We look after machine tending and inspection in our clients' factories, and we build our own field equipment. We need a cobot arm on a self-driving base that goes from station to station and works beside people.

1. The arm has six axes and a reach of 900 mm, and carries 4 kg throughout that reach. It repeats within ±0.1 mm.
2. Our grippers fit ISO 9409-1-50-4-M6.
3. Parking is never exact, so the robot must find the workpiece itself.
4. It drives at 1.2 m/s or more, climbs 1:12 ramps, and needs no tracks or marks in the floor. It stops for people in its way. At a station it must be ready at once, with nothing to set up or anchor.
5. With the arm folded it fits within 800 × 600 mm and 1,400 mm high. It weighs 160 kg at most, for our van's lift.
6. Its top takes a 300 × 200 mm parts tray in front of the arm.
7. It runs for 5 hours at an average of 300 W from a 25.6 V battery, which one person can take out without dismantling the arm.
8. It charges at our docks. A tongue 80 mm wide and 60 mm high reaches under the rear. Two sprung wipers, 6 mm wide and 40 mm apart, press up at 68 mm above the floor, 146 mm in. Parking may be off by 15 mm lengthwise and 5 mm sideways.
9. If power fails, the loaded arm sinks no more than 20 mm. There are stop buttons on the handset and at the rear.
10. The arm is sealed to IP54. The body is wiped down daily and takes a 100 N push from a hand or knee.
11. We need 50 a year. This is a premium product, but every part must earn its cost. We are a machine and sheet-metal shop, and can't pay for hardened moulds or press tools at this volume.

## Design

**A long arm on a short base**

The hard part is the footprint. An arm that reaches 900 mm has to stand on a base shorter than that, with nothing anchored. I start with the moments.

From the shoulder axis to the sixth axis I need 429 + 411.5 + 106 = 946 mm. With estimated link masses, the arm held level loads the shoulder with (9 × 0.21 + 3 × 0.70 + 1.6 × 0.84 + 6.6 × 0.95) × 9.81 = 114 N m, and I allow 118. The 6.6 kg is the last wrist, the tool end and the 4 kg load. About the floor under the foot I estimate 120 N m at rest and 130 while the arm swings at 1 m/s.

Outriggers would hold that easily, but they take time at each station and floor space in the aisle. Ballast runs into the 160 kg limit. I choose four casters set as far out as they can swivel inside the skins, heavy steel low down, and a controller that limits the arm's tilting moment to 135 N m. My first mass budget is 127 kg. Caster plates of 12.7 mm and a steel cabinet floor bring the sum of the pieces to about 142 kg. With the load on board, and the drive tyres' 410 N taken off, a side pair of casters lifts at (146 × 9.81 − 410) × 0.16 = 164 N m. That leaves 29 N m over the limit.

The arm stands on the centre line, 218 mm behind the middle. In the centre it would be better balanced, but it would split the deck. The wheel controller and the 14 kg arm controller go forward to balance it.

**Driving**

Two driven wheels on the middle line turn the base on the spot, and need only two motors. Steered or omnidirectional wheels would add drives for sideways motion that nobody asks for. The casters are unsprung so that the arm stands firm, and the drive wheels are sprung instead. Each 200 mm tyre rides on a milled swing arm, pressed down with about 205 N by a spring and the unit's own weight. At the foot of a 1:12 ramp a wheel must drop 196 × 226 / 422 / 12 = 9 mm, and it has 13.

The ramp asks for 146 × 9.81 × 0.083 = 119 N. The motors give 2 × 14 N m / 0.1 m = 280 N. The swing arm's pivot lies 150 mm behind the axle and 60 mm above the floor, so driving takes 0.4 of its force off the tyres. At a friction of 0.6 they still pull 0.6 × 410 / 1.24 = 198 N.

A safety scanner looks out through a slot round the front, over 240°, and the base also finds its way by what it sees. A low laser watches the floor ahead, and a sprung bumper backs both up. Behind there are only four ultrasonic sensors. They aren't safety devices, so a second safety scanner must watch the way back; its place around the battery door and the dock's notch has to be worked out.

**One joint in two sizes**

Six different joints would mean six sets of tooling at 50 a year. I use two sizes, three of each, so each size of housing and shaft runs at 150. The gears are strain wave units of 100:1, because planetary gears would bring backlash to the tool. With the ring gear as output, the motor turns 101 times per joint turn.

- Base turn: no gravity load on a level floor. The controller limits yaw to 22 N m, against 67 rated. The parked tyres hold 99 N × 0.386 m = 38.
- Shoulder: 118 N m, against 67 rated and 157 peak. The motor must hold 118 / 101 = 1.17 N m, and 400 W at 3,030 rpm is 1.26. Lifting takes more, as the gear's friction adds to it: the 400 W then gives only 95 N m at the joint.
- Elbow: (3 × 0.27 + 1.6 × 0.41 + 6.6 × 0.52) × 9.81 = 48 N m, against 67.
- Wrists: about 11 N m with the load's centre 50 mm ahead of the flange, against 24.

So the shoulder is over its gear's rating at full stretch. A larger gear there would add a third joint size and more weight up high. The present one can hold the arm there, because its 67 N m is a life rating at 2,000 rpm and doesn't limit a hold at standstill. Lifting at 1.5 m/s² takes at most 118 × (1 + 1.5 / 9.81) = 136 N m, under the peak. Going out loaded and back empty at full stretch, with 118 and 118 − 4 × 0.95 × 9.81 = 81 N m, averages ((118³ + 81³) / 2)^(1/3) = 103, and the catalogue allows 108. That is close, so the gear's life and the motor's heat in this pose must be tested. With 4 kg carried both ways the average is 118, which is too much: for that the shoulder needs a larger gear and motor. Each gear comes with a crossed roller bearing that carries the next link; its moment rating is still to be checked against the catalogue.

The brake is a four-armed star on the rotor, caught by one of three pins that spring out when power drops. The star slips between bronze washers, so a sudden catch can't break the gear. At shoulder and elbow it slips at 2 × 0.18 × 14.3 mm × 340 N = 1.75 N m, or 177 at the joint, which is under the gear's momentary limit of 284. The base turn's spring is only 50 N, which gives 26 N m, so that its brake slips before the tyres do.

Housings, links and foot are A356 sand castings: patterns are cheap, die-casting tools are not, and milling hollow links from solid would waste most of the metal. Casting asks for cored rooms, walls of mostly 4 to 5 mm in housings and links, and stock on the ends that are machined. The upper arm's waist, 84 mm across with a 4.5 mm wall, sees at most 177,000 / 21,200 = 8.3 MPa, when the brake slips, so stiffness and casting set its wall. Links meet in machined spigots with a dowel and radial screws, under a rubber band.

**Getting power past six axes**

Cables outside the arm would snag and collect dirt. Each joint therefore has a hollow shaft, and in it a tube with a liner of 10.2 mm bore. A 48 V pair, a bus and the camera's cable run from joint to joint, gripped on both sides of each joint. A drive board sits under each cap, so only four leads pass through, instead of every motor's phases. The plugs go through the liner one at a time.

A camera on the tool end finds the workpiece. It is bolted through aluminium all the way, since any give there becomes a measuring error.

**The body**

The cabinet's 1.5 mm stainless wall can't carry the arm without flexing. Four welded steel posts do, between the cabinet floor and a 19 mm aluminium plate under the deck. The wall is laser cut and folded into facets, which a press brake can make without a forming tool. The base's skins are 3 mm ABS, thermoformed over simple tools. Small brackets, guides and caps are printed in PA12.

The arm controller is a bought 230 V unit, so a 1,500 W inverter feeds it from the battery. That costs some energy, but saves developing a safety controller.

**Building and servicing it**

The chassis goes together first, then the plates with casters and scanners, the drive units, skins and battery. The cabinet's units and frame go in before its walls. Joints are built on the bench as cartridges, slid into their housings and joined into the arm. The arm goes on its foot, the leads are threaded, and the caps close last. For service, the rear door pulls off its magnets, two screws free the retainer, and the battery slides out.

**Check against the brief**

- 900 mm: met, 946. 4 kg throughout: missed at full stretch when the load is carried both ways, until the shoulder's gear and motor are larger. With an empty way back it is to be tested; the gear has under a tenth to spare.
- ±0.1 mm: to be tested. One encoder count is 0.016 mm at full reach.
- Tool flange: met, four M6 on 50 mm and a 63 mm h8 register. Finding the workpiece: camera fitted, accuracy to be tested.
- Speed: met, 775°/s × 0.1 m = 1.35 m/s. Ramps: met on a dry floor, at 0.6 m/s. Finding its way without marks: to be tested. Sills are a weak spot: 5 mm, and only with momentum.
- Stopping for people: 1.35² / (2 × 1.5) = 0.61 m. To be tested ahead; missed in reverse until the second safety scanner is fitted. The arm's contact with people isn't shown: its forces must be measured against ISO/TS 15066, and its speed cut where they are too high.
- No setting up: met on paper, on a level floor. Stability rests on the controller, and a tipping test is needed. A 100 N push at the deck adds 61 N m, and 135 + 61 = 196 lifts a pair of casters, though only 229 overturns the robot; a wider stance must be worked out. Four unsprung casters can also rock on an uneven floor, so a pivoted beam for one pair must be weighed against tipping.
- Size: met, about 706 × 500 mm and 1,257 high; the folded elbow overhangs the rear by 7 mm. Mass: met at about 142 kg.
- Tray: met, 300 × 340 mm clear in front of the handset.
- 5 hours: met, 25.6 × 72 / 300 = 6.1 h when new, and 5 h at 81% of that capacity. Battery removal: met, 19 kg behind two screws.
- Dock: met. The contacts are 20 mm wide with 49 mm of flat, and the rear skin is notched for the tongue.
- Sinking: not shown. From standstill it is 19 mm on paper, but 21 once 0.1 mm of wear takes 5% off the brakes' slip torque. A stronger shoulder spring must be worked out and proved in a drop test, also with the arm moving down. With a single pin, each star could make a quarter turn before the catch, which is 0.9° at the joint. The shoulder alone would give 15 mm, but shoulder, elbow and first wrist together would give (946 + 518 + 106) × 0.0155 = 24 mm. Stopping the falling arm then makes the brakes slip: the shoulder's by 1.17 / (1.75 − 1.17) = 2 times its free turn, leaving out the gear's friction, and all three together by another 34 mm. Each star therefore has three evenly spaced pins. With its four arms that gives twelve catching points a turn, and gaps still wide enough for a pin to drop into at speed. It makes (24 + 34) × 4 / 12 = 19 mm, and (24 + 39) × 4 / 12 = 21 when worn. Both stop buttons are there.
- IP54: to be tested. Daily wiping: stainless steel suits it, but the buyer must name the cleaner, to be tried on the ABS and paint. 100 N push: a 60 mm strip across the 116 mm front facet sees 125 MPa, below the yield of 205. Met on paper there. Across a 320 mm side face such a strip would see 346, so that face needs a plate calculation or a rib; then it and the skins are to be tested.
- Tooling: met, no hardened moulds or press tools. Cost: not costed; quotes are needed before release.

I haven't yet drawn the rear scanner into the model below. That holds up its release: I won't sign it for building without the scanner.

design.py (build123d, millimetres) builds the pieces and their assembly, and ends with product, the parts list, where each made piece names the folder of its shop programs. Its other words: bodies: what moves as one, the first standing still; joins: how the copies of a body hold; joints: a tree, each at 0 in the pose drawn; stops: copies that meet at the end of a range; couples: gears, screws, belts and cables; rolls: how it runs on the floor; springs: their two ends; cables: drawn only; order: each copy with the way it comes from, and how far; show: about six seconds of the product at work; along: threaded on before the wire is fixed; yearly: how many are made in a year; spec: the ratings, loads, sizes and flows of such a product; drives: what moves each axis; tools: tool points with their payload; tolerances: datums, sizes and fits that matter, by piece. Part 1 of 5:

FILE: design.py
"""A six-axis cobot of 900 mm reach on a stainless cabinet, on a laser-guided base. The base drives toward -y."""

import math
from collections import defaultdict, namedtuple
from functools import cache
from itertools import pairwise

from build123d import *


# ---------------------------------------------------------------- arm: axes and pose
SHOULDER_HEIGHT, UPPER_OFFSET, FOREARM_OFFSET = 145, 146, 130
UPPER_ARM, FOREARM, WRIST_STEP, FLANGE_REACH = 429, 411.5, 106, 113
ARM_Y = 218
POSE = (10, -11, 99, 0, 90, -7)  # degrees from the arm standing straight up
TRAVEL = (270, 180, 155, 180, 180, 270)
PAYLOAD_KG = 4
# The controller's safety limits on this base: m/s and m/s2 of tool and elbow; N m of the arm's weight and inertia about the floor under its foot, and of yaw about the wheels' middle
TOOL_SPEED, TOOL_ACCELERATION, TILT_LIMIT, YAW_LIMIT = 1, 1.5, 135, 22


# ---------------------------------------------------------------- joints, in two sizes
class JointSize:
    def __init__(self, **sizes):
        self.__dict__.update(sizes)


# A joint's origin lies where its axis meets that of its side port: z toward the cap, x along the port.
LARGE = JointSize(
    name="Large", r=60, wall=5, seam=73.5, port=72, band=11, spigot_d=108, neck_d=92, blend=8,
    cap_top=70, cap_edge=8, rim_low=-8, rim_wide=16, rim_narrow=2, band_t=2.4,
    screw=4, screws=12, screw_in=5.6, gear_screw=35, output_screw=35, port_screw=12,
    gear_size=25, gear_d=110, gear_pcd=102, spline_d=85, output_pcd=77, cup_d=63.5,  # SHF-25-100-2SH
    spline=12, inner_ring=19, outer_ring=18, hat=3, plate=7, recess_d=85, seal_d=100, race_d=92,
    carrier_flange=4, carrier_d=93, stator_d=80, rotor_d=47, hub_d=44, post_pcd=86.5, ledge=14, board_d=96,
    stack=22, winding=5, high_post=32, core_d=1.9,
    spline_o_ring=67, hat_o_ring=90, motor_plug="Sabre plug", motor_at=(-3, -30),
    rated=67, peak=157, speed=180, watts=400)
SMALL = JointSize(
    name="Small", r=45, wall=4, seam=50.5, port=55, band=9, spigot_d=80, neck_d=66, blend=5,
    cap_top=58, cap_edge=5, rim_low=-7, rim_wide=13, rim_narrow=2, band_t=2,
    screw=3, screws=8, screw_in=5, gear_screw=30, output_screw=25, port_screw=10,
    gear_size=17, gear_d=80, gear_pcd=74, spline_d=60, output_pcd=54, cup_d=44,  # SHF-17-100-2SH
    spline=9, inner_ring=15, outer_ring=14, hat=2.5, plate=6, recess_d=60.5, seal_d=70, race_d=65,
    carrier_flange=3.5, carrier_d=66, stator_d=55, rotor_d=33, hub_d=41, post_pcd=60.5, ledge=11, board_d=70,
    stack=12, winding=3.5, high_post=20, core_d=1.3,
    spline_o_ring=46, hat_o_ring=64, motor_plug="VH plug 3", motor_at=(-3, -26.5),
    rated=24, peak=54, speed=225, watts=150)
SIZES = (LARGE, LARGE, LARGE, SMALL, SMALL, SMALL)
GEAR_HOLES, OUTPUT_HOLES = 12, 16  # on the fixed and the turning side of both reducers
SEAM_GAP, BAND_SEAT, GASKET_T, CAP_WALL, RIM_PROUD = 0.5, 1.5, 2, 2.5, 0.5
SLIP, TIGHT, BOND, LEAD = 0.08, 0.05, 0.03, 0.5  # off a loose seat, onto a pressed seat, round a bonded ring, lead-in chamfer
SPIGOT_PLAY, PILOT_PLAY, BEARING_BOND, CAM_TIGHT = 0.03, 0.01, 0.02, 0.035  # off a link's spigot, off the pilots that centre the wave generator, round its bearing, onto its seat
DOWEL_D, DOWEL_LONG, DOWEL_IN, DOWEL_HOLE, KEY_IN, KEY_SLOT = 3, 8, 5, 3.1, 4, (3.05, 6)  # clock links, stator carriers and tool flange
CAP_SCREW_SINK, CAP_BOSS, GASKET_SHEET, BAND_STRETCH = 3, 3.5, 3, 0.012
BOARD_T, BOARD_BORE, LOW_POST = 1.6, 14, 25
SHIELD_T, SHIELD_LIP, SHIELD_HUB_D = 4, (1, 2), 40
BOARD_Z = SMALL.cap_top - CAP_SCREW_SINK - CAP_BOSS - SMALL.high_post - BOARD_T
BOARD_TOP, SHIELD_Z = BOARD_Z + BOARD_T, BOARD_Z - LOW_POST - SHIELD_T
JOURNAL_D, BEARING_D, BEARING_W, BEARING_RELIEF_D, WAVE_SPRING_H = 25, 37, 7, 33.5, 1  # 6805
STEADY_BORE, STEADY_D, STEADY_W, STEADY_FLOAT = 15, 21, 4, 1  # 6702
INPUT_SEAL_D, INPUT_SEAL_W, OUTPUT_SEAL_W, SEAL_STEP = 32, 4, 5, 1
FACE_CORD, FACE_GROOVE, TUBE_CORD, TUBE_GROOVE = 1, (1.4, 0.8), 1.5, (16.3, 2, 1)  # O-rings and their grooves: wide and deep; across, wide and below the face
SHAFT_END_D, SHAFT_BORE, SHAFT_TOP, ROTOR_SEAT_D, COLLAR_D, CAM_BORE = 24.95, 17, 24, 27, 31, 23
TUBE_D, TUBE_BORE, TUBE_TOP, WINDING_TOP, LEAD_HOLE_D = 15.875, 11.05, 28, -0.5, 6.5  # 5/8 inch tube
TUBE_THREAD, TUBE_THREAD_LONG, TUBE_NUT, LINER = 14, 5, (17, 3), (10.2, 11)
STAR_T, STAR_BORE, STAR_HUB_R, STAR_R, STAR_ARM, STAR_ARMS = 1.9, 25, 17, 26.8, 8, 4
CLUTCH_BORE, CLUTCH_D, CLUTCH_WASHER_T, COLLAR_H, COLLAR_FOOT = 25.1, 32, 1.21, 3, (28.6, 0.8)
CLUTCH_SPRING_H, CLUTCH_SPRING_FREE, CLUTCH_NEWTONS = 3, 5, {"Strong": 340, "Light": 50}
CLUTCH_SPRINGS = ("Light", "Strong", "Strong", "Light", "Light", "Light")
CLUTCH_NUT, CLUTCH_THREAD_LONG, SHAFT_FLATS, WASHER_PLAY = (JOURNAL_D, 30, 3), 6, 23.6, 0.2  # M25 x 1
JOURNAL_TOP = SHIELD_Z + BEARING_W
CLUTCH_Z = JOURNAL_TOP + COLLAR_H
STAR_Z = CLUTCH_Z + CLUTCH_WASHER_T
CLUTCH_SPRING_Z = STAR_Z + STAR_T + CLUTCH_WASHER_T
SOLENOID_D, SOLENOID_H, SOLENOID_OHMS, PIN_D, PIN_R, PIN_STROKE, PIN_GAP = 12, 10, 48, 5, 26.5, 2.5, 0.7  # M12 x 1; screwed in with thread locker until a feeler fits under the star
SOLENOIDS_AT, MOTOR_LEAD_AT, ENCODER_Z, ENCODER_DISC_D, ENCODER_HUB_D, ENCODER_RING_D = (95, 215, 335), 270, 26.8, 44, 32, 28  # three pins and four arms: twelve catching points a turn
HUB_SEAT_D, HUB_FOOT, RING_LIFT = 23.2, 22, 0.8
DISC_HEAD_R, DISC_LINES = 18, 212  # where the optical head reads the disc, and the lines an inch there
RING_HEAD_R = ENCODER_RING_D / 2 - 0.5  # the angle chip reads the ring from the side of the shaft, over its rim
DRIVE_PLUGS = {"tube power": (-20, -3), "tube bus": (-19, 9), "port power": (18.5, -5), "port bus": (19, 7)}
# Header with its plug pushed home: long, wide, high, and the pitch of the pins
PLUGS = {"Power plug": (5, 5, 13, 6), "Sabre plug": (25, 10, 24, 7.49), "VH plug 3": (11.8, 8.5, 16.5, 3.96)}  # each pole of the power pair has a round plug of its own
PIN_HOLES, PIN_ROWS = {"Power plug": (2.15, 2, 1), "Sabre plug": (1.8, 3, 2), "VH plug 3": (1.7, 3, 1)}, 3.18  # drill, poles and rows
# The leads that run through the arm: diameter, colour, place in the tube, lane in a port, place in a tight bundle, plug, and side of the plug
Lead = namedtuple("Lead", "d finish u v lane packed plug side")
HARNESS = {"48 V": Lead(3, "red rubber", 1.3, -2.6, -4.6, (-1.5, 1.5), "power", -1), "0 V": Lead(3, "black rubber", -1.3, -0.9, -1.5, (1.5, 1.5), "power", 1),
           "camera": Lead(2.8, "blue rubber", 1.3, 0.9, 1.5, (-1.4, -1.4), "camera", 0), "bus": Lead(2.8, "green rubber", -1.3, 2.6, 4.6, (1.4, -1.4), "bus", 0)}
RAIL_AMPS = 27  # the controller's limit on the arm's 48 V
CHOPPER_VOLTS, CHOPPER_OHMS, CHOPPER_WATTS = 53, 10, 100  # the controller's brake chopper and its resistor
LEAD_GRIP, PORT_LANE_OUT, EDGE_CLIP = 0.3, 1.7, (17, 5, 6)  # off a lead where it is held; from the board's edge to the leads; wide, over the board, under it
CAMERA_PLUG, CAMERA_PLUG_X = (12, 4, 8), 14
RATIO = 101  # flexspline of a 100:1 gear fixed, ring gear turning
for s in (LARGE, SMALL):
    s.port_face = -s.seam - SEAM_GAP  # where the next link begins
    s.spline_z = -s.seam + 0.5
    s.inner_z = s.spline_z + s.spline
    s.hat_z = s.inner_z + s.inner_ring + 1
    s.carrier_z = s.hat_z + s.hat
    s.ledge_z = s.carrier_z + s.carrier_flange
    s.ledge_d = s.carrier_d + 2 * SHIELD_LIP[0] + 0.4  # the motor goes through it, closed
    s.seal_seat_d = s.gear_d + 2 * SEAL_STEP
    s.port_r = s.r - 0.5
    s.seat_r = s.r - BAND_SEAT
    s.stack_z = WINDING_TOP - s.winding - s.stack
    s.floor_z = s.stack_z - s.winding - 1
    s.seal_z = s.floor_z - BEARING_W - 1.5 - INPUT_SEAL_W
    s.plate_z = s.spline_z - s.plate
    s.lead_r = s.stator_d / 2 - 3.5  # where the phases leave the winding
    s.rise_r = s.board_d / 2 + 2  # where leads climb past the board

# ---------------------------------------------------------------- links, foot and tool end
UPPER_WAIST, UPPER_WALL = 84, 4.5
UPPER_TUBE = UPPER_ARM - 2 * LARGE.port
ELBOW_PORT = FOREARM_OFFSET + LARGE.port_face
ELBOW_BELT, ELBOW_CROWN, ELBOW_BLEND, FOREARM_WALL = 18, 54, 8, 4
FOREARM_END = FOREARM - SMALL.port
FOREARM_ROOT_D, FOREARM_WAIST, FOREARM_WAIST_X = 76, 68, 200
FOOT_H = SHOULDER_HEIGHT + LARGE.port_face
FOOT_D, FOOT_RIM, FOOT_PCD, FOOT_POCKET_D, FOOT_POCKET_Z = 158, 4, 138, 20, 10
FOOT_BOW = 22  # slack of the leads in the foot
END_D, END_FLOOR_Z, END_BOTTOM_Z = 86, -93, -98
LIGHT_RING_H, LIGHT_RING_BORE, LIGHT_RING_PLAY = 3, 64, 0.3
REGISTER_D, REGISTER_H, TOOL_PCD, TOOL_RECESS_D, TOOL_RECESS_H = 63, 5, 50, 31.5, 6.2  # ISO 9409-1-50-4-M6
END_ROOM_D, END_PILOT_D, END_PCD, END_SCREWS, FLANGE_EDGE_D = 76, 40, 52, 8, 80
LIGHT_HOLE_PCD, LIGHT_HOLE_D, LIGHT_HOLES, TOOL_BOARD_D, TOOL_POST_PCD, TOOL_POST = 69, 6, 12, 74, 66, 6
BUTTON_AT, SOCKET_AT, BUTTON_Z = 235, 90, -74
TOOL_PLUGS = {"power": (-17, 17), "bus": (18, 21), "button": (-8, -14), "socket": (0, 15)}
LOOP_R, LOOP_Z, LOOP_BUNDLE_D, CLIP_POST, CLIP_T = 24, -66, 6.8, 15, 0.8  # the leads' slack loop and its clip
SADDLE_TOP, SADDLE_H, SADDLE_W, CAMERA_LEAD_Z, CAMERA_LEAD_D, CAMERA_SCREW_Z = -70, 24, 28, -78, 10, -88
IMAGER, IMAGER_TOP, LENS_D, LENS_END, WINDOW_D, WINDOW_T, CAMERA_BACK_T, IMAGER_PAD = 29, -105, 28, -172, 40, 1.5, 3.42, (9.525, 25.4)
CAMERA_X, CAMERA_DEEP, CAMERA_WIDE, CAMERA_TOP, CAMERA_LONG, CAMERA_WALL = -76, 56, 68, -65, 114, 2.5

# ---------------------------------------------------------------- base: skins
BASE_LONG, BASE_WIDE, BASE_HIGH = 699, 500, 383
BUMPER_PROUD, BUMPER_TRAVEL, DISC_PROUD = 7, 5, 8
SKIN_X, SKIN_Y = BASE_WIDE / 2 - DISC_PROUD, (BASE_LONG - BUMPER_PROUD) / 2
SKIN_END_R, SKIN_CORNER_R, SKIN_CROWN_R, SKIN_TOP_R, SKIN_HEM_R, BUMPER_LIP_R = 450, 160, 1100, 16, 30, 12
SKIN_LOW, SKIN_HIGH, SKIN_T, SKIN_GAP = 58, 370, 3, 2
SCAN_Z, SLOT_H = 200, 30
SEAM_Y, SEAM_TOP_Y, SEAM_LOW_Y = 246, 206, 222
NOTCH_W, NOTCH_Z = 210, 88
DOCK_NOTCH = (100, 92)  # wide and high: the dock's way to the charge contacts
DISC_D, DISC_Y, DISC_GAP = 176, -28, 4

DISC_WALL, DISC_FLANGE_D, DISC_BACK, DISC_BOARD_D, DISC_BOARD_Z, DISC_PCD, DISC_PLUG = 2.5, 196, -10, 130, -9.6, 100, (-44, 0)
SONAR_D, SONAR_Z, SONAR_ANGLES = 18, 160, (-11, -4, 4, 11)
BRACKET_W, BRACKET_H, BRACKET_DEEP, BRACKET_SCREW, SIDE_BRACKET_Y, END_BRACKET_ANGLES = 30, 32, 42, 34, 158, (-14, 0, 14)
STRIKER, CATCH_DROP, CATCH_YS, PEG_HOLE_D, MAGNET_D, MAGNET_T, FINGER_HOLE_D = (12.7, 30, 19.05), 10, (-7, 9), 7, 12, 3, 25
LINER_X, LINER_END_Y, SCAN_FAN = 160, 128, 240

# ---------------------------------------------------------------- base: chassis and running gear
SHEET_T, SHEET_R, LEG = 3.04, 4, 32
PLATE_Z, PLATE_T, PLATE_EDGE, PLATE_INSET, ROOF_INSET = 100, 12.7, 110, 14, 22
BAR_X, BAR_W, BAR_H, BAR_FRONT, BAR_REAR, BAR_SCREW_YS = 110, 31.75, 19.05, -290, 276, (-245, -150, 0, 150, 235)
SIDE_X, SIDE_FRONT, SIDE_FOOT, FOOT_SCREW_X, FOOT_SCREW_YS = 130, -260, 134, 148, (146, 186)
SCAN_NOTCH, MOTOR_NOTCH, SIDE_LEAD_HOLE, SIDE_GROMMET_D = (-192, 172, 222), (50, 156), (-215, 240), 16
# The battery lies between the wheels, core and arm controller ahead of them, against the arm's weight behind.
BATTERY, BATTERY_PLAY, BAY_END, SHELF_Z, SHELF_END, SHELF_SCREW_YS = (244, 330, 145), 0.5, 283, 203, 275, (-130, 0, 140, 245)
BULKHEAD_Y, BULKHEAD_LOW, BULKHEAD_HIGH, BULKHEAD_SCREW_ZS, SOCKET_Z = -162, 200, 348, (232, 325), 222
BATTERY_STOP, BATTERY_STOP_X, BATTERY_HANDLE, SOCKET_BODY, SOCKET_IN, POLE_X = (20, 5, 110), 85, (130, 40, 16), (40, 18), 10, 12
CORE, CORE_Z, CORE_EAR_X, CORE_SCREW_ZS = (196, 90, 92), 252, 107, (264, 332)
RETAINER_Z, RETAINER_H, RETAINER_SCREW_X, RETAINER_POST_D, RETAINER_POST_X, MAGNET_X, PEG_X = 285, 40, 147, 19.05, 100, 60, 42
BATTERY_GUIDE, CLIP, CLIP_YS, SIDE_CLIP_YS = (4.2, 280, 16), (12, 12, 11), (-120, 40), (-160, -60)
CHARGE_LANE_X, SONAR_LANE_XS = 20, (-74, -36, 36, 74)
WHEEL_D, WHEEL_W, WHEEL_X, RIM_D, RIM_T, WEB_T, AXLE_D, KEY_W, KEY_LONG, END_WASHER_T = 200, 50, 168, 150, 8, 24, 20, 6, 20, 6
ARM_X, ARM_T, ARM_H, ARM_LONG, ARM_LEAN, PIVOT_D, BUSH_D, SWING = 137, 25.4, 30, 155, 15, 16, 20, 5
GEAR_PILOT_D, GEAR_PCD, GEAR_BOSS_R, PIVOT_BOSS_R, PIVOT_BLOCK, PIVOT_SCREW_PITCH = 50, 70, 48, 18, (25.4, 64, 57.15), 44
SPRING_LEVER, SPRING_D, SPRING_WIRE, SPRING_COILS, SPRING_FITTED, SPRING_FREE, POST_D, STEM_D, STEM_HOLE_D = 80, 25, 3.2, 11, 56, 87, 17, 10, 14
CASTER_AT, CASTER_D, CASTER_W, CASTER_TRAIL, CASTER_HOLES = {-1: (182, -196), 1: (170, 226)}, 63, 25, 15, 48  # as far out as they can swivel inside the skins
SCANNER_Y, SCANNER_W, SCANNER_HEAD_D, LOW_LASER_Y, CHARGE_Y, GROMMET_Y, GROMMET_D = -275, 104, 80, -292, 200, -281, 40
ROD_X, ROD_Z, ROD_D, ROD_SLOT, GUIDE_Y, GUIDE_LONG = 90, 134, 8, (10.4, 8.3), -280, 75
SENSOR_Z, SENSOR_LUG, SENSOR_LONG, SENSOR_GAP, TARGET_D, TARGET_T = 154, (6, 18), 40, 1, 12, 1.5
INSERT_LONG = {3: 6, 4: 8, 6: 12}  # heat-set inserts, in a hole 1 mm over the thread
BUMPER_SPRING_D, BUMPER_SPRING_WIRE, BUMPER_SPRING_COILS, BUMPER_SPRING_FITTED, BUMPER_SPRING_FREE = 12, 1, 8, 25, 33
PLATE_TOP, BAR_Z = PLATE_Z + PLATE_T, BASE_HIGH - BAR_H
ROOF_Z, WEB_X = BAR_Z - SHEET_T, SIDE_X - SHEET_T
BATTERY_FRONT = BULKHEAD_Y + BATTERY_STOP[1]
BATTERY_Y, AXLE_Z = BATTERY_FRONT + BATTERY[1] / 2, WHEEL_D / 2
PIVOT_Y, PIVOT_Z = ARM_LONG * math.cos(math.radians(ARM_LEAN)), AXLE_Z - ARM_LONG * math.sin(math.radians(ARM_LEAN))

# ---------------------------------------------------------------- cabinet
DECK_Z, DECK_T, WALL_T, WALL_LOW, WALL_BEND_R = 613, 3.04, 1.52, 372, 2
FRONT_FACETS = ((58, 319), (165, 285), (204, 233), (219, 165))  # corners of one half of the wall's outside
REAR_FACETS = ((58, 304), (146, 276), (200, 220), (219, 155))
FLOOR_T, ARM_PLATE_T, STRAP_T, STRAP_W, FRAME_TUBE, FRAME_WALL, TAB_T = 7.94, 19.05, 6.35, 44, 31.75, 1.9, 4.76
POST_YS, SILL_BOLT_YS, FLOOR_BOLT_Y, BRACE_DROP, CABLE_HOLE_D = (145, 233), (113, 189, 265), -278, 52, 36
CONTROLLER, CONTROLLER_Y, INVERTER, INVERTER_Y, RAIL_Y, RAIL_LONG = (340, 232, 160), -140, (130, 170, 125), 194, 38, 150
FAN, FAN_HOLES, FAN_YS, FAN_Z, REAR_FITTINGS_Z, GLAND_X = 80, 92, (-90, 75), 500, 568, -36
PANEL_BUTTON_XS, PANEL_BUTTON_Z, BREAKER, BREAKER_NECK, EARTH_TAB_Z = (-26, 0, 26), 530, (18, 34, 46), 10, 430
HANDSET, HANDSET_AT, HANDSET_TURN, HANDSET_SPLIT, HANDSET_WALL, STOP_X = (140, 48, 22), (12, 86), -6, 9, 2.5, -42
FLOOR_TOP, WALL_TOP = BASE_HIGH + FLOOR_T, DECK_Z - DECK_T
ARM_PLATE_Z = WALL_TOP - ARM_PLATE_T

# ---------------------------------------------------------------- sketches and holes that many pieces share
BOTTOM = (Align.CENTER, Align.CENTER, Align.MIN)
TOP = (Align.CENTER, Align.CENTER, Align.MAX)
PITCH = {2: 0.4, 2.5: 0.45, 3: 0.5, 4: 0.7, 5: 0.8, 6: 1, 8: 1.25, 10: 1.5, 12: 1.75}
CLEAR = {3: 3.4, 4: 4.5, 5: 5.5, 6: 6.6, 8: 9, 10: 11}
SUNK_HEAD = 2.24  # ISO 10642: head over thread diameter
FINE_PITCH = 1
# kind: drill, ream, tap (through), fine (through, of fine pitch), blind (tapped to depth) or sunk (countersunk for a screw of size d); z of place points out of the face
Bore = namedtuple("Bore", "kind place d depth")


def polar(r, degrees):
    return r * math.cos(math.radians(degrees)), r * math.sin(math.radians(degrees))


def chamfered(corners):
    """Corners of a polygon; a third number breaks that corner by so much."""
    out = []
    for k, (u, v, *size) in enumerate(corners):
        for far in (corners[k - 1], corners[(k + 1) % len(corners)]) if size else ():
            share = size[0] / math.dist((u, v), far[:2])
            out.append((u + (far[0] - u) * share, v + (far[1] - v) * share))
        out += [] if size else [(u, v)]
    return out


def outline(corners, plane=Plane.XY):
    with BuildSketch(plane) as sketch:
        with BuildLine():
            Polyline(*chamfered(corners), close=True)
        make_face()
    return sketch.sketch


def half_section(corners):
    """(radius, z) corners of a round piece."""
    return outline(corners, Plane.XZ)


def ring(bore, d, z0, z1, lead=0):
    edge = (lead,) if lead else ()
    return half_section([(bore / 2, z0), (d / 2, z0, *edge), (d / 2, z1, *edge), (bore / 2, z1)])


def pilot_depth(size, depth):
    return depth + 2 * PITCH[size]


@cache
def bore_tool(kind, d, depth):
    r, point = d / 2, 0.3 * d
    if kind == "blind":
        core = (d - PITCH[d]) / 2
        side = [(r, 0.2), (r, -depth), (core, -depth), (core, -pilot_depth(d, depth)), (0, -pilot_depth(d, depth) - 0.6 * core)]
    elif kind == "sunk":
        head, r = SUNK_HEAD * d / 2, CLEAR[d] / 2
        side = [(head + 0.2, 0.2), (r, r - head), (r, -depth), (0, -depth)]
    else:
        side = [(r, 0.2), (r, -depth), (0, -depth - point * (kind not in ("tap", "fine")))]
    with BuildPart() as tool:
        revolve(half_section([(0, 0.2), *side]).rotate(Axis.Z, 40), Axis.Z)
    return tool.part


def bores(holes):
    return [h.place * bore_tool(h.kind, h.d, h.depth) for h in holes]


def bolt_circle(pcd, z, count, down=False, start=0):
    """Places on a bolt circle, facing up or down."""
    return [Pos(*polar(pcd / 2, start + 360 * k / count), z) * Rot(180 * down, 0, 0) for k in range(count)]


def radial_circle(r, z, count):
    """Places round a cylinder, facing outward, half a step off the bolt circles."""
    return [Rot(0, 0, 360 * (k + 0.5) / count) * Pos(r, 0, z) * Rot(0, 90, 0) for k in range(count)]


def facing(at, way):
    return Plane(origin=at, z_dir=way).location


def under(places, depth):
    return [p * Pos(0, 0, -depth) for p in places]


def clear(places, size, depth):
    """Clearance holes for screws whose heads bear at places."""
    return [Bore("drill", p, CLEAR[size], depth) for p in places]


def tapped(places, size, depth, kind="tap"):
    return [Bore(kind, p, size, depth) for p in places]


def insert_holes(places, size):
    return [Bore("drill", p, size + 1, INSERT_LONG[size] + 1) for p in places]


def bent(corners, t, r):
    """Section of a sheet of thickness t that lies left of a line of corners, bent with inside radius r."""
    line = [Vector(c) for c in corners]
    normals = [Vector(0, 0, 1).cross(b - a).normalized() for a, b in pairwise(line)]
    pairs = list(zip(normals[:1] + normals, normals + normals[-1:]))
    other = [p + (m + n) * (t / (1 + m.dot(n))) for p, (m, n) in zip(line, pairs)]
    with BuildSketch() as section:
        add(outline([(p.X, p.Y) for p in line + other[::-1]]))
        for p, q, (m, n) in list(zip(line, other, pairs))[1:-1]:
            for corner, radius in zip((p, q), (r + t, r) if m.cross(n).Z > 0 else (r, r + t)):
                fillet(section.vertices().sort_by_distance(corner)[0], radius)
    return section.sketch


def turned(corners, holes=()):
    with BuildPart() as piece:
        revolve(half_section(corners), Axis.Z)
        add(bores(holes), mode=Mode.SUBTRACT)
    return piece.part


def sleeve(bore, d, z0, z1, holes=()):
    return turned([(bore / 2, z0), (d / 2, z0), (d / 2, z1), (bore / 2, z1)], holes)


# ================================================================ arm: castings and covers
# A port is a socket under a seam band; its frame lies on its end face, z pointing out. The spigot that enters it uses the same frame.
def side_port(length):
    return Pos(length, 0, 0) * Rot(0, 90, 0)


def port_screws(s):
    return radial_circle(s.seat_r, -s.screw_in, s.screws)


def port_holes(s, port):
    return [Bore("sunk", port * p, s.screw, s.seat_r - s.spigot_d / 2 + 0.5) for p in port_screws(s)]


def dowel_hole(place):
    return Bore("ream", place, DOWEL_D, DOWEL_IN + 0.5)


def spigot_key(s):
    """The dowel that stands out of a spigot, and runs into the socket's slot."""
    return Pos(s.spigot_d / 2, 0, -KEY_IN) * Rot(0, 90, 0)


def spigot_holes(s, port, kind, depth):
    return [Bore(kind, port * p, s.screw, depth) for p in radial_circle(s.spigot_d / 2, -s.screw_in, s.screws)] + [dowel_hole(port * spigot_key(s))]


def key_slot(s):
    with BuildPart() as slot:
        with Locations((s.spigot_d / 2 + 2, 0, 1)):
            Box(8, KEY_SLOT[0], KEY_SLOT[1] + 1, align=TOP)
    return slot.part


def port_cuts(s, port):
    """The socket with its lead-in and its slot, the band's seat, and the end face."""
    r = s.spigot_d / 2
    with BuildPart() as cuts:
        revolve(half_section([(0, -s.band), (r, -s.band), (r, -LEAD), (r + LEAD, 0), (s.seat_r, 0), (s.seat_r, -s.band),
                              (s.r + 10, -s.band), (s.r + 10, 30), (0, 30)]).rotate(Axis.Z, 180), Axis.Z)
        add(key_slot(s))
    return port * cuts.part


def slant(s, low, high):
    """The plane through height low opposite the port and high on the port's side."""
    return Plane(origin=(0, 0, (low + high) / 2), x_dir=(2 * s.r, 0, high - low), z_dir=(low - high, 0, 2 * s.r))


def rim_plane(s):
    return slant(s, s.rim_low, s.r)


def gasket_plane(s):
    return rim_plane(s).offset(GASKET_T)


def cap_plane(s):
    return slant(s, s.rim_low + GASKET_T + s.rim_wide, s.r + GASKET_T + s.rim_narrow)


def housing_skin(s):
    """Barrel and port, blended, before their ends are cut."""
    with BuildPart() as skin:
        with Locations((0, 0, -s.seam - 20)):
            Cylinder(s.r, s.seam + s.r + 50, align=BOTTOM, rotation=(0, 0, 180))
        with BuildSketch(Plane.YZ):
            Circle(s.port_r)
        extrude(amount=s.port + 20)
        fillet(skin.edges().filter_by(GeomType.BSPLINE), s.blend)
    return skin.part


def housing_room(s, stock=0, past=40):
    """The cored room: seal seat, gear bore, ledge, motor space and port; stock stands on the faces that are machined."""
    gear, ledge, room, port, top = s.gear_d / 2 - stock, s.ledge_d / 2 - stock, s.r - s.wall, s.spigot_d / 2 - 4, s.ledge_z + s.ledge
    with BuildPart() as pocket:  # the port opens into the barrel only above the ledge
        with BuildSketch(Plane.YZ):
            Circle(port)
        extrude(amount=s.port + past)
        with Locations((0, 0, top + 2)):
            Cylinder(s.r - 0.5, 2 * s.r, align=TOP, mode=Mode.SUBTRACT, rotation=(0, 0, 180))
    seal, step = s.seal_seat_d / 2, s.spline_z + OUTPUT_SEAL_W
    mouth = [(gear, -s.seam - past)] if stock else [(seal + 2 * LEAD, -s.seam - past), (seal + 2 * LEAD, -s.seam - LEAD), (seal, -s.seam + LEAD), (seal, step), (gear, step)]
    with BuildPart() as core:
        revolve(half_section([(0, -s.seam - past), *mouth, (gear, s.ledge_z - stock), (ledge, s.ledge_z - stock), (ledge, top),
                              (room, top, 1), (room, s.r + past), (0, s.r + past)]).rotate(Axis.Z, 180), Axis.Z)
        add(pocket.part)
    return core.part


def gear_screws(s):
    return bolt_circle(s.gear_pcd, s.hat_z - s.outer_ring, GEAR_HOLES, down=True)


def carrier_dowel(s):
    return Pos(*polar(s.gear_pcd / 2, 180 + 180 / GEAR_HOLES), s.ledge_z) * Rot(180, 0, 0)


def housing_holes(s):
    return (tapped(bolt_circle(s.gear_pcd, s.ledge_z, GEAR_HOLES, down=True), s.screw, s.ledge + 1.5) + [dowel_hole(carrier_dowel(s))]
            + port_holes(s, side_port(s.port)))


def make_housing(s):
    with BuildPart() as housing:
        add(housing_skin(s))
        split(bisect_by=rim_plane(s), keep=Keep.BOTTOM)
        split(bisect_by=Plane.XY.offset(-s.seam), keep=Keep.TOP)
        add(housing_room(s), mode=Mode.SUBTRACT)
        add(port_cuts(s, side_port(s.port)), mode=Mode.SUBTRACT)
        add(bores(housing_holes(s)), mode=Mode.SUBTRACT)
    return housing.part


def lip_r(s):
    return s.r - s.wall - 0.8


def make_cap_rim(s):
    """The silver ring that is bonded to the cap; its lower lip centres both in the housing."""
    with BuildPart() as lip:
        revolve(ring(2 * lip_r(s) - 3, 2 * lip_r(s), s.rim_low - 10, s.cap_top - 6), Axis.Z)
        split(bisect_by=rim_plane(s).offset(-2.5), keep=Keep.TOP)
        split(bisect_by=cap_plane(s), keep=Keep.BOTTOM)
    with BuildPart() as upper_lip:
        revolve(ring(2 * (s.r - CAP_WALL) - 3.6, 2 * (s.r - CAP_WALL) - 0.6, s.rim_low, s.cap_top - s.cap_edge - 1), Axis.Z)
        split(bisect_by=cap_plane(s).offset(-1), keep=Keep.TOP)
        split(bisect_by=cap_plane(s).offset(3), keep=Keep.BOTTOM)
    with BuildPart() as rim:
        revolve(ring(2 * lip_r(s) - 3, 2 * (s.r + RIM_PROUD), s.rim_low - 10, s.cap_top + 10), Axis.Z)
        split(bisect_by=gasket_plane(s), keep=Keep.TOP)
        split(bisect_by=cap_plane(s), keep=Keep.BOTTOM)
        add([lip.part, upper_lip.part])
    return rim.part


def gasket_radii(s):
    """Half axes of the gasket's outside and of its hole."""
    stretch = 1 / rim_plane(s).z_dir.Z
    return ((s.r - 0.6) * stretch, s.r - 0.3), ((lip_r(s) + 0.7) * stretch, lip_r(s) + 0.3)


def make_gasket(s):
    outside, hole = gasket_radii(s)
    with BuildPart() as gasket:
        with BuildSketch():
            Ellipse(*outside)
            Ellipse(*hole, mode=Mode.SUBTRACT)
        extrude(amount=GASKET_SHEET)
    return gasket.part


def posts(s, z):
    return bolt_circle(s.post_pcd, z, 3, start=60)


def make_cap(s):
    seat = s.cap_top - CAP_SCREW_SINK
    with BuildPart() as cap:
        with Locations((0, 0, s.rim_low)):
            Cylinder(s.r, s.cap_top - s.rim_low, align=BOTTOM)
        fillet(cap.edges().group_by(Axis.Z)[-1], s.cap_edge)
        offset(amount=-CAP_WALL, openings=cap.faces().sort_by(Axis.Z)[0])
        split(bisect_by=cap_plane(s), keep=Keep.TOP)
        with Locations(*posts(s, s.cap_top - 1)):
            Cylinder(4.5, CAP_SCREW_SINK + CAP_BOSS - 1, align=TOP)
        with Locations(*posts(s, s.cap_top)):
            CounterBoreHole(CLEAR[3] / 2, 3, s.cap_top - seat, 10)
    return cap.part


def make_band(s):
    """At its free size; it is stretched over the screws of a port."""
    bore = round(2 * s.seat_r * (1 - BAND_STRETCH), 1)
    with BuildPart() as band:
        revolve(ring(bore, bore + 2 * s.band_t, 0, s.band - 0.2), Axis.Z)
    return band.part


def upper_arm_section(stock=0):
    """Half the wall along z, from spigot to spigot."""
    s, half = LARGE, UPPER_TUBE / 2
    spigot, tip, neck = (s.spigot_d - SPIGOT_PLAY) / 2 + stock, half + s.band - 0.3 + stock, s.neck_d / 2
    shoulder, lead = half + stock, (LEAD,) * (not stock)
    with BuildSketch(Plane.XZ) as wall:
        with BuildLine():
            ThreePointArc((s.r, -half), (UPPER_WAIST / 2, 0), (s.r, half))
            ThreePointArc((s.r - 9.5, 22 - half), (UPPER_WAIST / 2 - UPPER_WALL, 0), (s.r - 9.5, half - 22))
            for way in (1, -1):
                end = chamfered([(s.r, half), *[(s.r, shoulder)] * bool(stock), (spigot, shoulder), (spigot, tip, *lead), (neck, tip), (neck, half - 8), (s.r - 9.5, half - 22)])
                Polyline(*[(r, way * z) for r, z in end])
        make_face()
    return wall.sketch


UPPER_SPIGOTS = [Rot(a, 0, 0) * Pos(0, 0, UPPER_TUBE / 2) * Rot(180, 0, 0) for a in (0, 180)]


def upper_arm_holes():
    return [h for port in UPPER_SPIGOTS for h in spigot_holes(LARGE, port, "tap", (LARGE.spigot_d - LARGE.neck_d) / 2 + 0.5)]


def make_upper_arm():
    with BuildPart() as arm:
        revolve(upper_arm_section().rotate(Axis.Z, 180), Axis.Z)
        add(bores(upper_arm_holes()), mode=Mode.SUBTRACT)
    return arm.part


ELBOW_SOCKET = Pos(0, 0, ELBOW_PORT)
WRIST_SPIGOT = Pos(FOREARM_END, 0, 0) * Rot(0, -90, 0)


def forearm_body(wall=0, stock=0, past=0):
    """The bowl about the elbow's axis z and the waisted tube along x; with a wall, the room inside them."""
    r, top, tip = LARGE.r - wall, ELBOW_PORT + stock + past, FOREARM_END + SMALL.band - 0.3 + stock + past
    root, waist, flare = FOREARM_ROOT_D / 2 - wall, FOREARM_WAIST / 2 - wall, SMALL.r - wall
    if wall:
        socket, neck = LARGE.spigot_d / 2 - 4, SMALL.neck_d / 2
        mouth = [(r, ELBOW_BELT), (r, ELBOW_PORT - LARGE.band - 11), (socket, ELBOW_PORT - LARGE.band - 5), (socket, top), (0, top)]
        end = [(FOREARM_END - 22, flare - 2.5), (FOREARM_END - 7, neck), (tip, neck), (tip, 0)]
    else:
        spigot, lead = (SMALL.spigot_d - SPIGOT_PLAY) / 2 + stock, (LEAD,) * (not stock)
        mouth = [(r, ELBOW_BELT), (r, top), (0, top)]
        end = chamfered([(FOREARM_END, flare), *[(FOREARM_END + stock, flare)] * bool(stock), (FOREARM_END + stock, spigot), (tip, spigot, *lead), (tip, 0)])
    with BuildPart() as body:
        with BuildSketch(Plane.XZ.rotated((0, 0, 180))):
            with BuildLine():
                EllipticalCenterArc((0, ELBOW_BELT), r, ELBOW_BELT + ELBOW_CROWN - wall, start_angle=270, arc_size=90)
                Polyline(*mouth, (0, wall - ELBOW_CROWN))
            make_face()
        revolve(axis=Axis.Z)
        with BuildSketch():
            with BuildLine():
                ThreePointArc((20, root + 1), (FOREARM_WAIST_X, waist), end[0])
                Polyline(*end, (20, 0), (20, root + 1))
            make_face()
        revolve(axis=Axis.X)
        fillet(body.edges().filter_by(GeomType.BSPLINE), ELBOW_BLEND + wall / 2)
    return body.part


def forearm_holes():
    return port_holes(LARGE, ELBOW_SOCKET) + spigot_holes(SMALL, WRIST_SPIGOT, "tap", (SMALL.spigot_d - SMALL.neck_d) / 2 + 0.5)


def make_forearm():
    with BuildPart() as arm:
        add(forearm_body())
        add(forearm_body(FOREARM_WALL, past=1), mode=Mode.SUBTRACT)
        add(port_cuts(LARGE, ELBOW_SOCKET), mode=Mode.SUBTRACT)
        add(bores(forearm_holes()), mode=Mode.SUBTRACT)
    return arm.part


FOOT_SOCKET = Pos(0, 0, FOOT_H)
FOOT_ROOM_D, FOOT_THROAT_D, FOOT_DOWEL_D, FOOT_DOWEL_DEEP = 110, 100, 6, 9
FOOT_DOWEL_HOLE, FOOT_SLOT_LONG = 6.03, 8  # one dowel places the foot in a hole, the other clocks it in a slot


def foot_bolts(z):
    return bolt_circle(FOOT_PCD, z, 4, start=45)


def foot_dowels(z, down=False):
    return bolt_circle(FOOT_PCD, z, 2, down)


def foot_holes():
    return ([Bore("drill", p, CLEAR[10], FOOT_POCKET_Z) for p in foot_bolts(FOOT_POCKET_Z)] + port_holes(LARGE, FOOT_SOCKET)
            + [Bore("ream", foot_dowels(0, True)[0], FOOT_DOWEL_HOLE, FOOT_DOWEL_DEEP)])


def foot_slot():
    with BuildSketch() as slot:
        with Locations(foot_dowels(0)[1]):
            SlotOverall(FOOT_SLOT_LONG, FOOT_DOWEL_HOLE)
    return slot.sketch


def make_foot():
    under_band = FOOT_H - LARGE.band
    with BuildPart() as foot:
        revolve(half_section([(FOOT_ROOM_D / 2, 0), (FOOT_D / 2, 0), (FOOT_D / 2 - 0.2, FOOT_RIM), (LARGE.r + 1, under_band), (LARGE.r + 1, FOOT_H),
                              (FOOT_THROAT_D / 2, FOOT_H), (FOOT_THROAT_D / 2, under_band)]), Axis.Z)
        add(port_cuts(LARGE, FOOT_SOCKET), mode=Mode.SUBTRACT)
        with BuildSketch(Plane.XY.offset(FOOT_POCKET_Z)):
            with PolarLocations(FOOT_PCD / 2 + 15, 4, start_angle=45):
                SlotCenterToCenter(30, FOOT_POCKET_D - 0.6)
        extrude(amount=FOOT_H, mode=Mode.SUBTRACT)
        extrude(foot_slot(), FOOT_DOWEL_DEEP, mode=Mode.SUBTRACT)
        add(bores(foot_holes()), mode=Mode.SUBTRACT)
    return foot.part


def camera_body(wall=0):
    """Rounded all over, and a little narrower toward the lens."""
    sections = []
    for z, less in ((CAMERA_TOP - wall, 0), (CAMERA_TOP - 0.45 * CAMERA_LONG, -0.5), (CAMERA_TOP - CAMERA_LONG + wall, 3)):
        with BuildSketch(Plane.XY.offset(z)) as section:
            with Locations((CAMERA_X + less / 2, 0)):
                Rectangle(CAMERA_DEEP - less - 2 * wall, CAMERA_WIDE - 2 * less - 2 * wall)
            fillet(section.vertices().group_by(Axis.X)[0], 20 - wall)
            fillet(section.vertices().group_by(Axis.X)[-1], 11 - wall)
        sections.append(section.sketch)
    with BuildPart() as body:
        loft(sections)
        fillet(body.faces().sort_by(Axis.Z)[-1].edges(), 9 - wall)
        fillet(body.faces().sort_by(Axis.Z)[0].edges(), 3.5 - wall)
    return body.part


def face_groove(bore, z, way):
    """For an O-ring of that bore, in a face at z that looks up (1) or down (-1)."""
    wide, deep = FACE_GROOVE
    return ring(bore + FACE_CORD - wide, bore + FACE_CORD + wide, *sorted((z, z - way * deep)))


def carrier_section(s):
    """Holds the stator, the front bearing and the input seal; its flange lies between gear and housing."""
    flange, barrel, stator, seat = (s.gear_d - PILOT_PLAY) / 2, (s.carrier_d - PILOT_PLAY) / 2, s.stator_d / 2, s.floor_z - BEARING_W
    seal, low, lip, ring_seat = INPUT_SEAL_D / 2, s.seal_z - LEAD, JOURNAL_D / 2 + 1.5, (BEARING_D + BEARING_BOND) / 2
    return half_section([
        (seal, low, LEAD), (s.hub_d / 2, low, LEAD), (s.hub_d / 2, s.carrier_z), (flange, s.carrier_z, 0.3), (flange, s.ledge_z, LEAD),
        (barrel, s.ledge_z), (barrel, SHIELD_Z, 0.3), (stator, SHIELD_Z, 0.3), (stator, s.stack_z), (stator - 1.5, s.stack_z), (stator - 1.5, s.floor_z),
        (ring_seat, s.floor_z, LEAD), (ring_seat, seat), (BEARING_RELIEF_D / 2, seat), (BEARING_RELIEF_D / 2, seat - 0.5),
        (lip, seat - 0.5), (lip, s.seal_z + INPUT_SEAL_W), (seal, s.seal_z + INPUT_SEAL_W)])


def carrier_holes(s):
    return (clear(bolt_circle(s.gear_pcd, s.carrier_z, GEAR_HOLES, down=True), s.screw, s.carrier_flange) + tapped(posts(s, SHIELD_Z), 3, 7, "blind")
            + [Bore("drill", carrier_dowel(s) * Pos(0, 0, s.carrier_flange), DOWEL_HOLE, s.carrier_flange)])


def make_stator_carrier(s):
    with BuildPart() as carrier:
        revolve(carrier_section(s), Axis.Z)
        revolve(face_groove(s.hat_o_ring, s.carrier_z, -1), Axis.Z, mode=Mode.SUBTRACT)
        add(bores(carrier_holes(s)), mode=Mode.SUBTRACT)
    return carrier.part


JOURNAL_SEAT_D, CAM_SEAT_D, STEADY_SEAT_D = JOURNAL_D + 0.01, CAM_BORE + CAM_TIGHT, STEADY_D + BOND  # k5; a press fit; a slip fit
STEADY_FLOOR, FLATS_FOOT = SHAFT_TOP - STEADY_W - STEADY_FLOAT, CLUTCH_Z - 1


def shaft_section(s, stock=0):
    """From the wave generator's seat up: front journal, collar, rotor seat, rear journal, the brake's seat with its thread, and the encoder's seat."""
    low, end, journal, bore, hub = s.spline_z + 1.5, SHAFT_END_D / 2, JOURNAL_SEAT_D / 2 + stock, SHAFT_BORE / 2, (HUB_SEAT_D - BOND) / 2
    cam, seat, abutment, steady = CAM_SEAT_D / 2 + stock, (ROTOR_SEAT_D - SLIP) / 2, JOURNAL_D / 2 + 1.7, STEADY_SEAT_D / 2 - stock
    return half_section([
        (bore, low), (cam, low, LEAD + stock), (cam, s.inner_z), (journal, s.inner_z, 0.3), (journal, s.floor_z), (abutment, s.floor_z), (abutment, s.floor_z + 1),
        (COLLAR_D / 2, s.floor_z + 1), (COLLAR_D / 2, s.stack_z), (seat, s.stack_z), (seat, SHIELD_Z, 0.3), (journal, SHIELD_Z), (journal, JOURNAL_TOP),
        (end, JOURNAL_TOP + LEAD), (end, HUB_FOOT, 0.4), (hub, HUB_FOOT), (hub, SHAFT_TOP, 0.3), (steady, SHAFT_TOP, 0.3 + stock), (steady, STEADY_FLOOR), (bore, STEADY_FLOOR)])


def make_rotor_shaft(s):
    """Two flats drive the brake's washers."""
    with BuildPart() as shaft:
        revolve(shaft_section(s), Axis.Z)
        with BuildSketch(Plane.XY.offset(FLATS_FOOT)):
            Rectangle(COLLAR_D, COLLAR_D)
            Rectangle(COLLAR_D, SHAFT_FLATS, mode=Mode.SUBTRACT)
        extrude(amount=SHAFT_TOP - FLATS_FOOT, mode=Mode.SUBTRACT)
    return shaft.part


def shield_section(s):
    """Caps the carrier; the rear bearing floats in it against a wave spring."""
    rim, lip, top, bore = s.carrier_d / 2 + SHIELD_LIP[0], SHIELD_Z - SHIELD_LIP[1], JOURNAL_TOP + WAVE_SPRING_H, BEARING_RELIEF_D / 2
    return half_section([
        (s.carrier_d / 2, lip, 0.3), (rim, lip, 0.3), (rim, SHIELD_Z + SHIELD_T, 0.3), (SHIELD_HUB_D / 2, SHIELD_Z + SHIELD_T), (SHIELD_HUB_D / 2, top + 1.5, LEAD),
        (bore, top + 1.5), (bore, top), (BEARING_D / 2, top), (BEARING_D / 2, SHIELD_Z, LEAD), (s.carrier_d / 2, SHIELD_Z)])


SOLENOID_SEATS, SOLENOIDS = ([Pos(*polar(PIN_R, a), z) for a in SOLENOIDS_AT] for z in (SHIELD_Z + SHIELD_T, STAR_Z - PIN_GAP))


def lead_place(s):
    return Pos(*polar(s.lead_r, MOTOR_LEAD_AT), SHIELD_Z + SHIELD_T)


def shield_holes(s):
    lead_hole = Bore("drill", lead_place(s), LEAD_HOLE_D, SHIELD_T)
    return clear(posts(s, SHIELD_Z + SHIELD_T), 3, SHIELD_T) + tapped(SOLENOID_SEATS, SOLENOID_D, SHIELD_T + 0.5, "fine") + [lead_hole]


def make_end_shield(s):
    with BuildPart() as shield:
        revolve(shield_section(s), Axis.Z)
        add(bores(shield_holes(s)), mode=Mode.SUBTRACT)
    return shield.part


def output_section(s):
    """A cup round the ring gear, with the output seal's land outside, on the spigot that enters the next port."""
    spigot, land, pilot, tip = (s.spigot_d - SPIGOT_PLAY) / 2, s.seal_d / 2, s.spline_d / 2, s.port_face - s.band
    top, bore = s.spline_z + OUTPUT_SEAL_W + 1.5, TUBE_THREAD / 2
    return half_section([
        (bore, s.plate_z, LEAD), (s.recess_d / 2, s.plate_z), (s.recess_d / 2, tip), (spigot, tip, LEAD), (spigot, s.port_face, 0.3), (land, s.port_face),
        (land, top, 1), (pilot, top, LEAD), (pilot, s.spline_z), (bore, s.spline_z, 0.3)])


def output_screws(s):
    return bolt_circle(s.output_pcd, s.plate_z, OUTPUT_HOLES, down=True)


def output_holes(s):
    grip = s.port_screw - s.seat_r + s.spigot_d / 2
    return clear(output_screws(s), s.screw, s.plate) + spigot_holes(s, Pos(0, 0, s.port_face), "blind", grip + 1.6 * PITCH[s.screw])


def make_output_flange(s):
    """The floor of the gear's grease room: one O-ring seals it inside the screws, and one round the cable tube."""
    d, wide, below = TUBE_GROOVE
    with BuildPart() as flange:
        revolve(output_section(s).rotate(Axis.Z, 180), Axis.Z)
        revolve(face_groove(s.spline_o_ring, s.spline_z, 1), Axis.Z, mode=Mode.SUBTRACT)
        revolve(ring(TUBE_BORE, d, s.spline_z - below - wide, s.spline_z - below), Axis.Z, mode=Mode.SUBTRACT)
        add(bores(output_holes(s)), mode=Mode.SUBTRACT)
    return flange.part


def tube_end(s):
    return s.plate_z - TUBE_NUT[1] - 0.5


def tube_section(s):
    """Turns with the output flange, to which a nut holds it: it keeps the cables off the rotor, and carries the output encoder's ring to the board."""
    bore, tail, end, seat = TUBE_BORE / 2, (TUBE_THREAD - SPIGOT_PLAY) / 2, (STEADY_BORE - BOND) / 2, SHAFT_TOP - STEADY_W
    return half_section([(bore, tube_end(s)), (tail, tube_end(s), 0.6), (tail, s.spline_z), (TUBE_D / 2, s.spline_z), (TUBE_D / 2, seat), (end, seat),
                         (end, TUBE_TOP, 0.3), (bore, TUBE_TOP)])


def make_cable_tube(s):
    with BuildPart() as tube:
        revolve(tube_section(s), Axis.Z)
    return tube.part


STAR_HOLES = [Bore("ream", Pos(0, 0, STAR_T), STAR_BORE, STAR_T)]

def make_brake_star():
    with BuildPart() as star:
        with BuildSketch() as blank:
            Circle(STAR_HUB_R)
            with PolarLocations(STAR_R / 2, STAR_ARMS):
                Rectangle(STAR_R, STAR_ARM)
            Circle(STAR_R - 0.05, mode=Mode.INTERSECT)
            fillet(blank.vertices().filter_by(lambda v: abs(math.hypot(v.X, v.Y) - STAR_HUB_R) < 0.01 and min(abs(v.X), abs(v.Y)) > 1), 2)
        extrude(amount=STAR_T)
        add(bores(STAR_HOLES), mode=Mode.SUBTRACT)
    return star.part


def make_brake_washer():
    """Keyed to the shaft's flats, so that only the star slips, and its drag never reaches spring or nut."""
    with BuildPart() as washer:
        with BuildSketch(mode=Mode.PRIVATE) as bore:
            Circle((JOURNAL_D + WASHER_PLAY) / 2)
            Rectangle(CLUTCH_D, SHAFT_FLATS + WASHER_PLAY, mode=Mode.INTERSECT)
        with BuildSketch():
            Circle(CLUTCH_D / 2)
            add(bore.sketch, mode=Mode.SUBTRACT)
        extrude(amount=CLUTCH_WASHER_T)
    return washer.part


def collar_section():
    """Stands on the rear bearing's inner ring, and carries the star between its two bronze washers."""
    bore, foot, step = CLUTCH_BORE / 2, COLLAR_FOOT[0] / 2, JOURNAL_TOP + COLLAR_FOOT[1]
    return half_section([(bore, JOURNAL_TOP, 0.3), (foot, JOURNAL_TOP), (foot, step), (CLUTCH_D / 2, step), (CLUTCH_D / 2, CLUTCH_Z), (bore, CLUTCH_Z)])


def make_brake_collar():
    with BuildPart() as collar:
        revolve(collar_section(), Axis.Z)
    return collar.part


def round_board(d, bore, holes, plugs=()):
    with BuildPart() as board:
        with BuildSketch():
            Circle(d / 2)
            if bore:
                Circle(bore / 2, mode=Mode.SUBTRACT)
            with Locations(*[p.position for p in holes]):
                Circle(1.6, mode=Mode.SUBTRACT)
            for name, place in plugs:
                with Locations(place), GridLocations(PLUGS[name][3], PIN_ROWS, *PIN_HOLES[name][1:]):
                    Circle(PIN_HOLES[name][0] / 2, mode=Mode.SUBTRACT)
        extrude(amount=BOARD_T)
    return board.part


def power_header(at):
    return "Power plug", Pos(*at) * Rot(0, 0, 90)


def drive_headers(s):
    return [power_header(DRIVE_PLUGS[f"{way} power"]) for way in ("tube", "port")] + [(s.motor_plug, Pos(*s.motor_at))]


def make_drive_board(s):
    return round_board(s.board_d, BOARD_BORE, posts(s, 0), drive_headers(s))


# ---------------------------------------------------------------- what is bought for a joint
def make_flexspline(s):
    cup, low = s.cup_d / 2, s.spline_z + 1.5
    return turned([(cup - 0.8, low), (cup, low), (cup, s.hat_z), (s.gear_d / 2 - 0.01, s.hat_z), (s.gear_d / 2 - 0.01, s.carrier_z), (cup - 0.8, s.carrier_z)],
                  clear(under(gear_screws(s), s.outer_ring), s.screw, s.hat))


def make_wave_generator(s):
    return sleeve(CAM_BORE, s.cup_d - 1.7, s.spline_z + 1.5, s.inner_z)


def make_circular_spline(s):
    return sleeve(s.cup_d + 0.1, s.spline_d - SLIP, s.spline_z, s.inner_z, clear(under(output_screws(s), s.plate), s.screw, s.spline))


def inner_ring_holes(s):
    return tapped(under(output_screws(s), s.plate + s.spline), s.screw, s.output_screw - s.plate - s.spline + 1.5)


def make_main_inner_ring(s):
    return sleeve(s.cup_d + 2, s.race_d - 0.1, s.inner_z, s.inner_z + s.inner_ring, inner_ring_holes(s))


def make_main_outer_ring(s):
    return sleeve(s.race_d, s.gear_d - 0.02, s.hat_z - s.outer_ring, s.hat_z, clear(gear_screws(s), s.screw, s.outer_ring))


def make_stator(s):
    bore, back, coil, top = s.rotor_d / 2 + 0.5, (s.stator_d - SLIP) / 2, s.stator_d / 2 - 2, s.stack_z + s.stack
    return turned([(bore + 1, s.stack_z - s.winding, 1), (coil, s.stack_z - s.winding, 1), (coil, s.stack_z), (back, s.stack_z), (back, top), (coil, top),
                   (coil, WINDING_TOP, 1), (bore + 1, WINDING_TOP, 1), (bore + 1, top), (bore, top), (bore, s.stack_z), (bore + 1, s.stack_z)])


def make_rotor(s):
    return sleeve(ROTOR_SEAT_D, s.rotor_d, s.stack_z, s.stack_z + s.stack)


def ball_row(bore, d, width, play=0):
    race, deep = (bore + 0.32 * (d - bore)) / 2 + play, 0.05 * (d - bore)
    return [(race, 0.35 * width), (race - deep, 0.45 * width), (race - deep, 0.55 * width), (race, 0.65 * width)]


def make_inner_ring(bore, d, width):
    balls = ball_row(bore, d, width)
    return turned([(bore / 2, 0), (balls[0][0], 0), *balls, (balls[0][0], width), (bore / 2, width)])


def make_outer_ring(bore, d, width):
    inside, track = (d - 0.28 * (d - bore)) / 2, ball_row(bore, d, width, 0.05)
    race = track[0][0]
    return turned([(inside, 0), (d / 2, 0, 0.2), (d / 2, width, 0.2), (inside, width), (inside, width - 0.4), (race, width - 0.4), *track[::-1], (race, 0.4), (inside, 0.4)])


def make_shaft_seal(bore, d, width):
    lip, back = bore / 2 - 0.1, d / 2
    return turned([(lip + 0.8, 0), (back, 0), (back, width, 0.3), (back - 1, width), (back - 1, 1), (lip + 1.6, 1), (lip + 1.6, width - 0.5), (lip + 0.8, width - 0.5),
                   (lip, width - 1.2), (lip, width - 1.8)])


def make_solenoid():
    guide, floor = PIN_D / 2 + 0.03, 1 - SOLENOID_H
    return turned([(0, -SOLENOID_H), (SOLENOID_D / 2, -SOLENOID_H, LEAD), (SOLENOID_D / 2, 0), (guide, 0), (guide, floor), (0, floor)])


def make_brake_pin():
    return turned([(0, 1 - SOLENOID_H), (PIN_D / 2, 1 - SOLENOID_H), (PIN_D / 2, 0, 0.3), (0, 0)])


def make_brake_spring():
    return sleeve(CLUTCH_BORE + 0.5, CLUTCH_D - 0.5, 0, CLUTCH_SPRING_H)


def make_o_ring(bore, cord):
    with BuildPart() as o_ring:
        Torus((bore + cord) / 2, cord / 2)
    return o_ring.part


def make_encoder_disc():
    """Its hub is bonded to the shaft, on a shoulder."""
    bore, room, hub, disc, step = HUB_SEAT_D / 2, ENCODER_RING_D / 2 + 0.7, ENCODER_HUB_D / 2, ENCODER_DISC_D / 2, SHAFT_TOP - 0.2
    return turned([(bore, HUB_FOOT), (hub, HUB_FOOT), (hub, ENCODER_Z - 0.8), (disc, ENCODER_Z - 0.8), (disc, ENCODER_Z), (room, ENCODER_Z), (room, step), (bore, step)])


def make_encoder_ring():
    """Its hub stands on the inner ring of the tube's bearing, and its magnet ends flush with the tube, close under the angle chip."""
    bore, hub, under_side = STEADY_BORE / 2, STEADY_BORE / 2 + 0.9, SHAFT_TOP + RING_LIFT
    return turned([(bore, SHAFT_TOP), (hub, SHAFT_TOP), (hub, under_side), (ENCODER_RING_D / 2, under_side), (ENCODER_RING_D / 2, TUBE_TOP), (bore, TUBE_TOP)])


def make_tube_liner(s):
    """Covers the tube's bore and both its mouths."""
    bore, r, low, top = LINER[0] / 2, LINER[1] / 2, tube_end(s) - 0.5, TUBE_TOP + (LINER[1] - LINER[0]) / 2
    return turned([(bore, low), (r, low), (r, TUBE_TOP), (r + 1.5, TUBE_TOP), (r + 1.5, top), (bore, top, 0.3)])


def make_grommet(hole, sheet, bore, lip=(3, 2)):
    """Two lips (wide, thick) round a sheet that lies on z = 0."""
    r, rim, t = hole / 2, hole / 2 + lip[0], lip[1]
    return turned([(bore / 2, -t), (rim, -t), (rim, 0), (r, 0), (r, sheet), (rim, sheet), (rim, sheet + t), (bore / 2, sheet + t)])


def gripping(grommet):
    """Gives a split grommet a tight hole for each of the arm's leads."""
    with BuildPart() as grip:
        add(grommet)
        for lead in HARNESS.values():
            with Locations((lead.u, lead.v)):
                Hole((lead.d - LEAD_GRIP) / 2)
    return grip.part


def make_board_grommet():
    """Its waist is tight in the board, which closes its split on the leads."""
    return gripping(make_grommet(BOARD_BORE + LEAD_GRIP, BOARD_T, 0, (0.7, 1)))


def make_edge_clip():
    """Its two jaws bite on a board's edge, which lies at x = 0 over z = 0; under the board its tie is drawn tight round the leads."""
    (wide, over, below), lanes, tight = EDGE_CLIP, 2 * HARNESS["bus"].lane, HARNESS["bus"].d - LEAD_GRIP
    with BuildPart() as clip:
        with Locations((-over, 0, 0)):
            Box(over + 2 * PORT_LANE_OUT + 0.5, wide, below, align=(Align.MIN, Align.CENTER, Align.MAX))
        for side in (1, -1):
            jaw = outline([(0, 0), (1.5, 0), (1.5, BOARD_T + 1.2), (1 - over, BOARD_T + 1.2), (1 - over, BOARD_T), (0, BOARD_T)], Plane.XZ.offset(side * wide / 2))
            extrude(jaw, 2, dir=(0, side, 0))
        with BuildSketch():
            with Locations((PORT_LANE_OUT, 0)):
                SlotOverall(lanes + HARNESS["bus"].d, tight, rotation=90)
        extrude(amount=-below, mode=Mode.SUBTRACT)
    return clip.part


def make_plug(name):
    long, wide, high, _ = PLUGS[name]
    return sleeve(0, wide, 0, high) if long == wide else make_case((long, wide, high))


def make_dowel(d, long):
    return turned([(0, 0), (d / 2, 0, d / 10), (d / 2, long, d / 10), (0, long)])
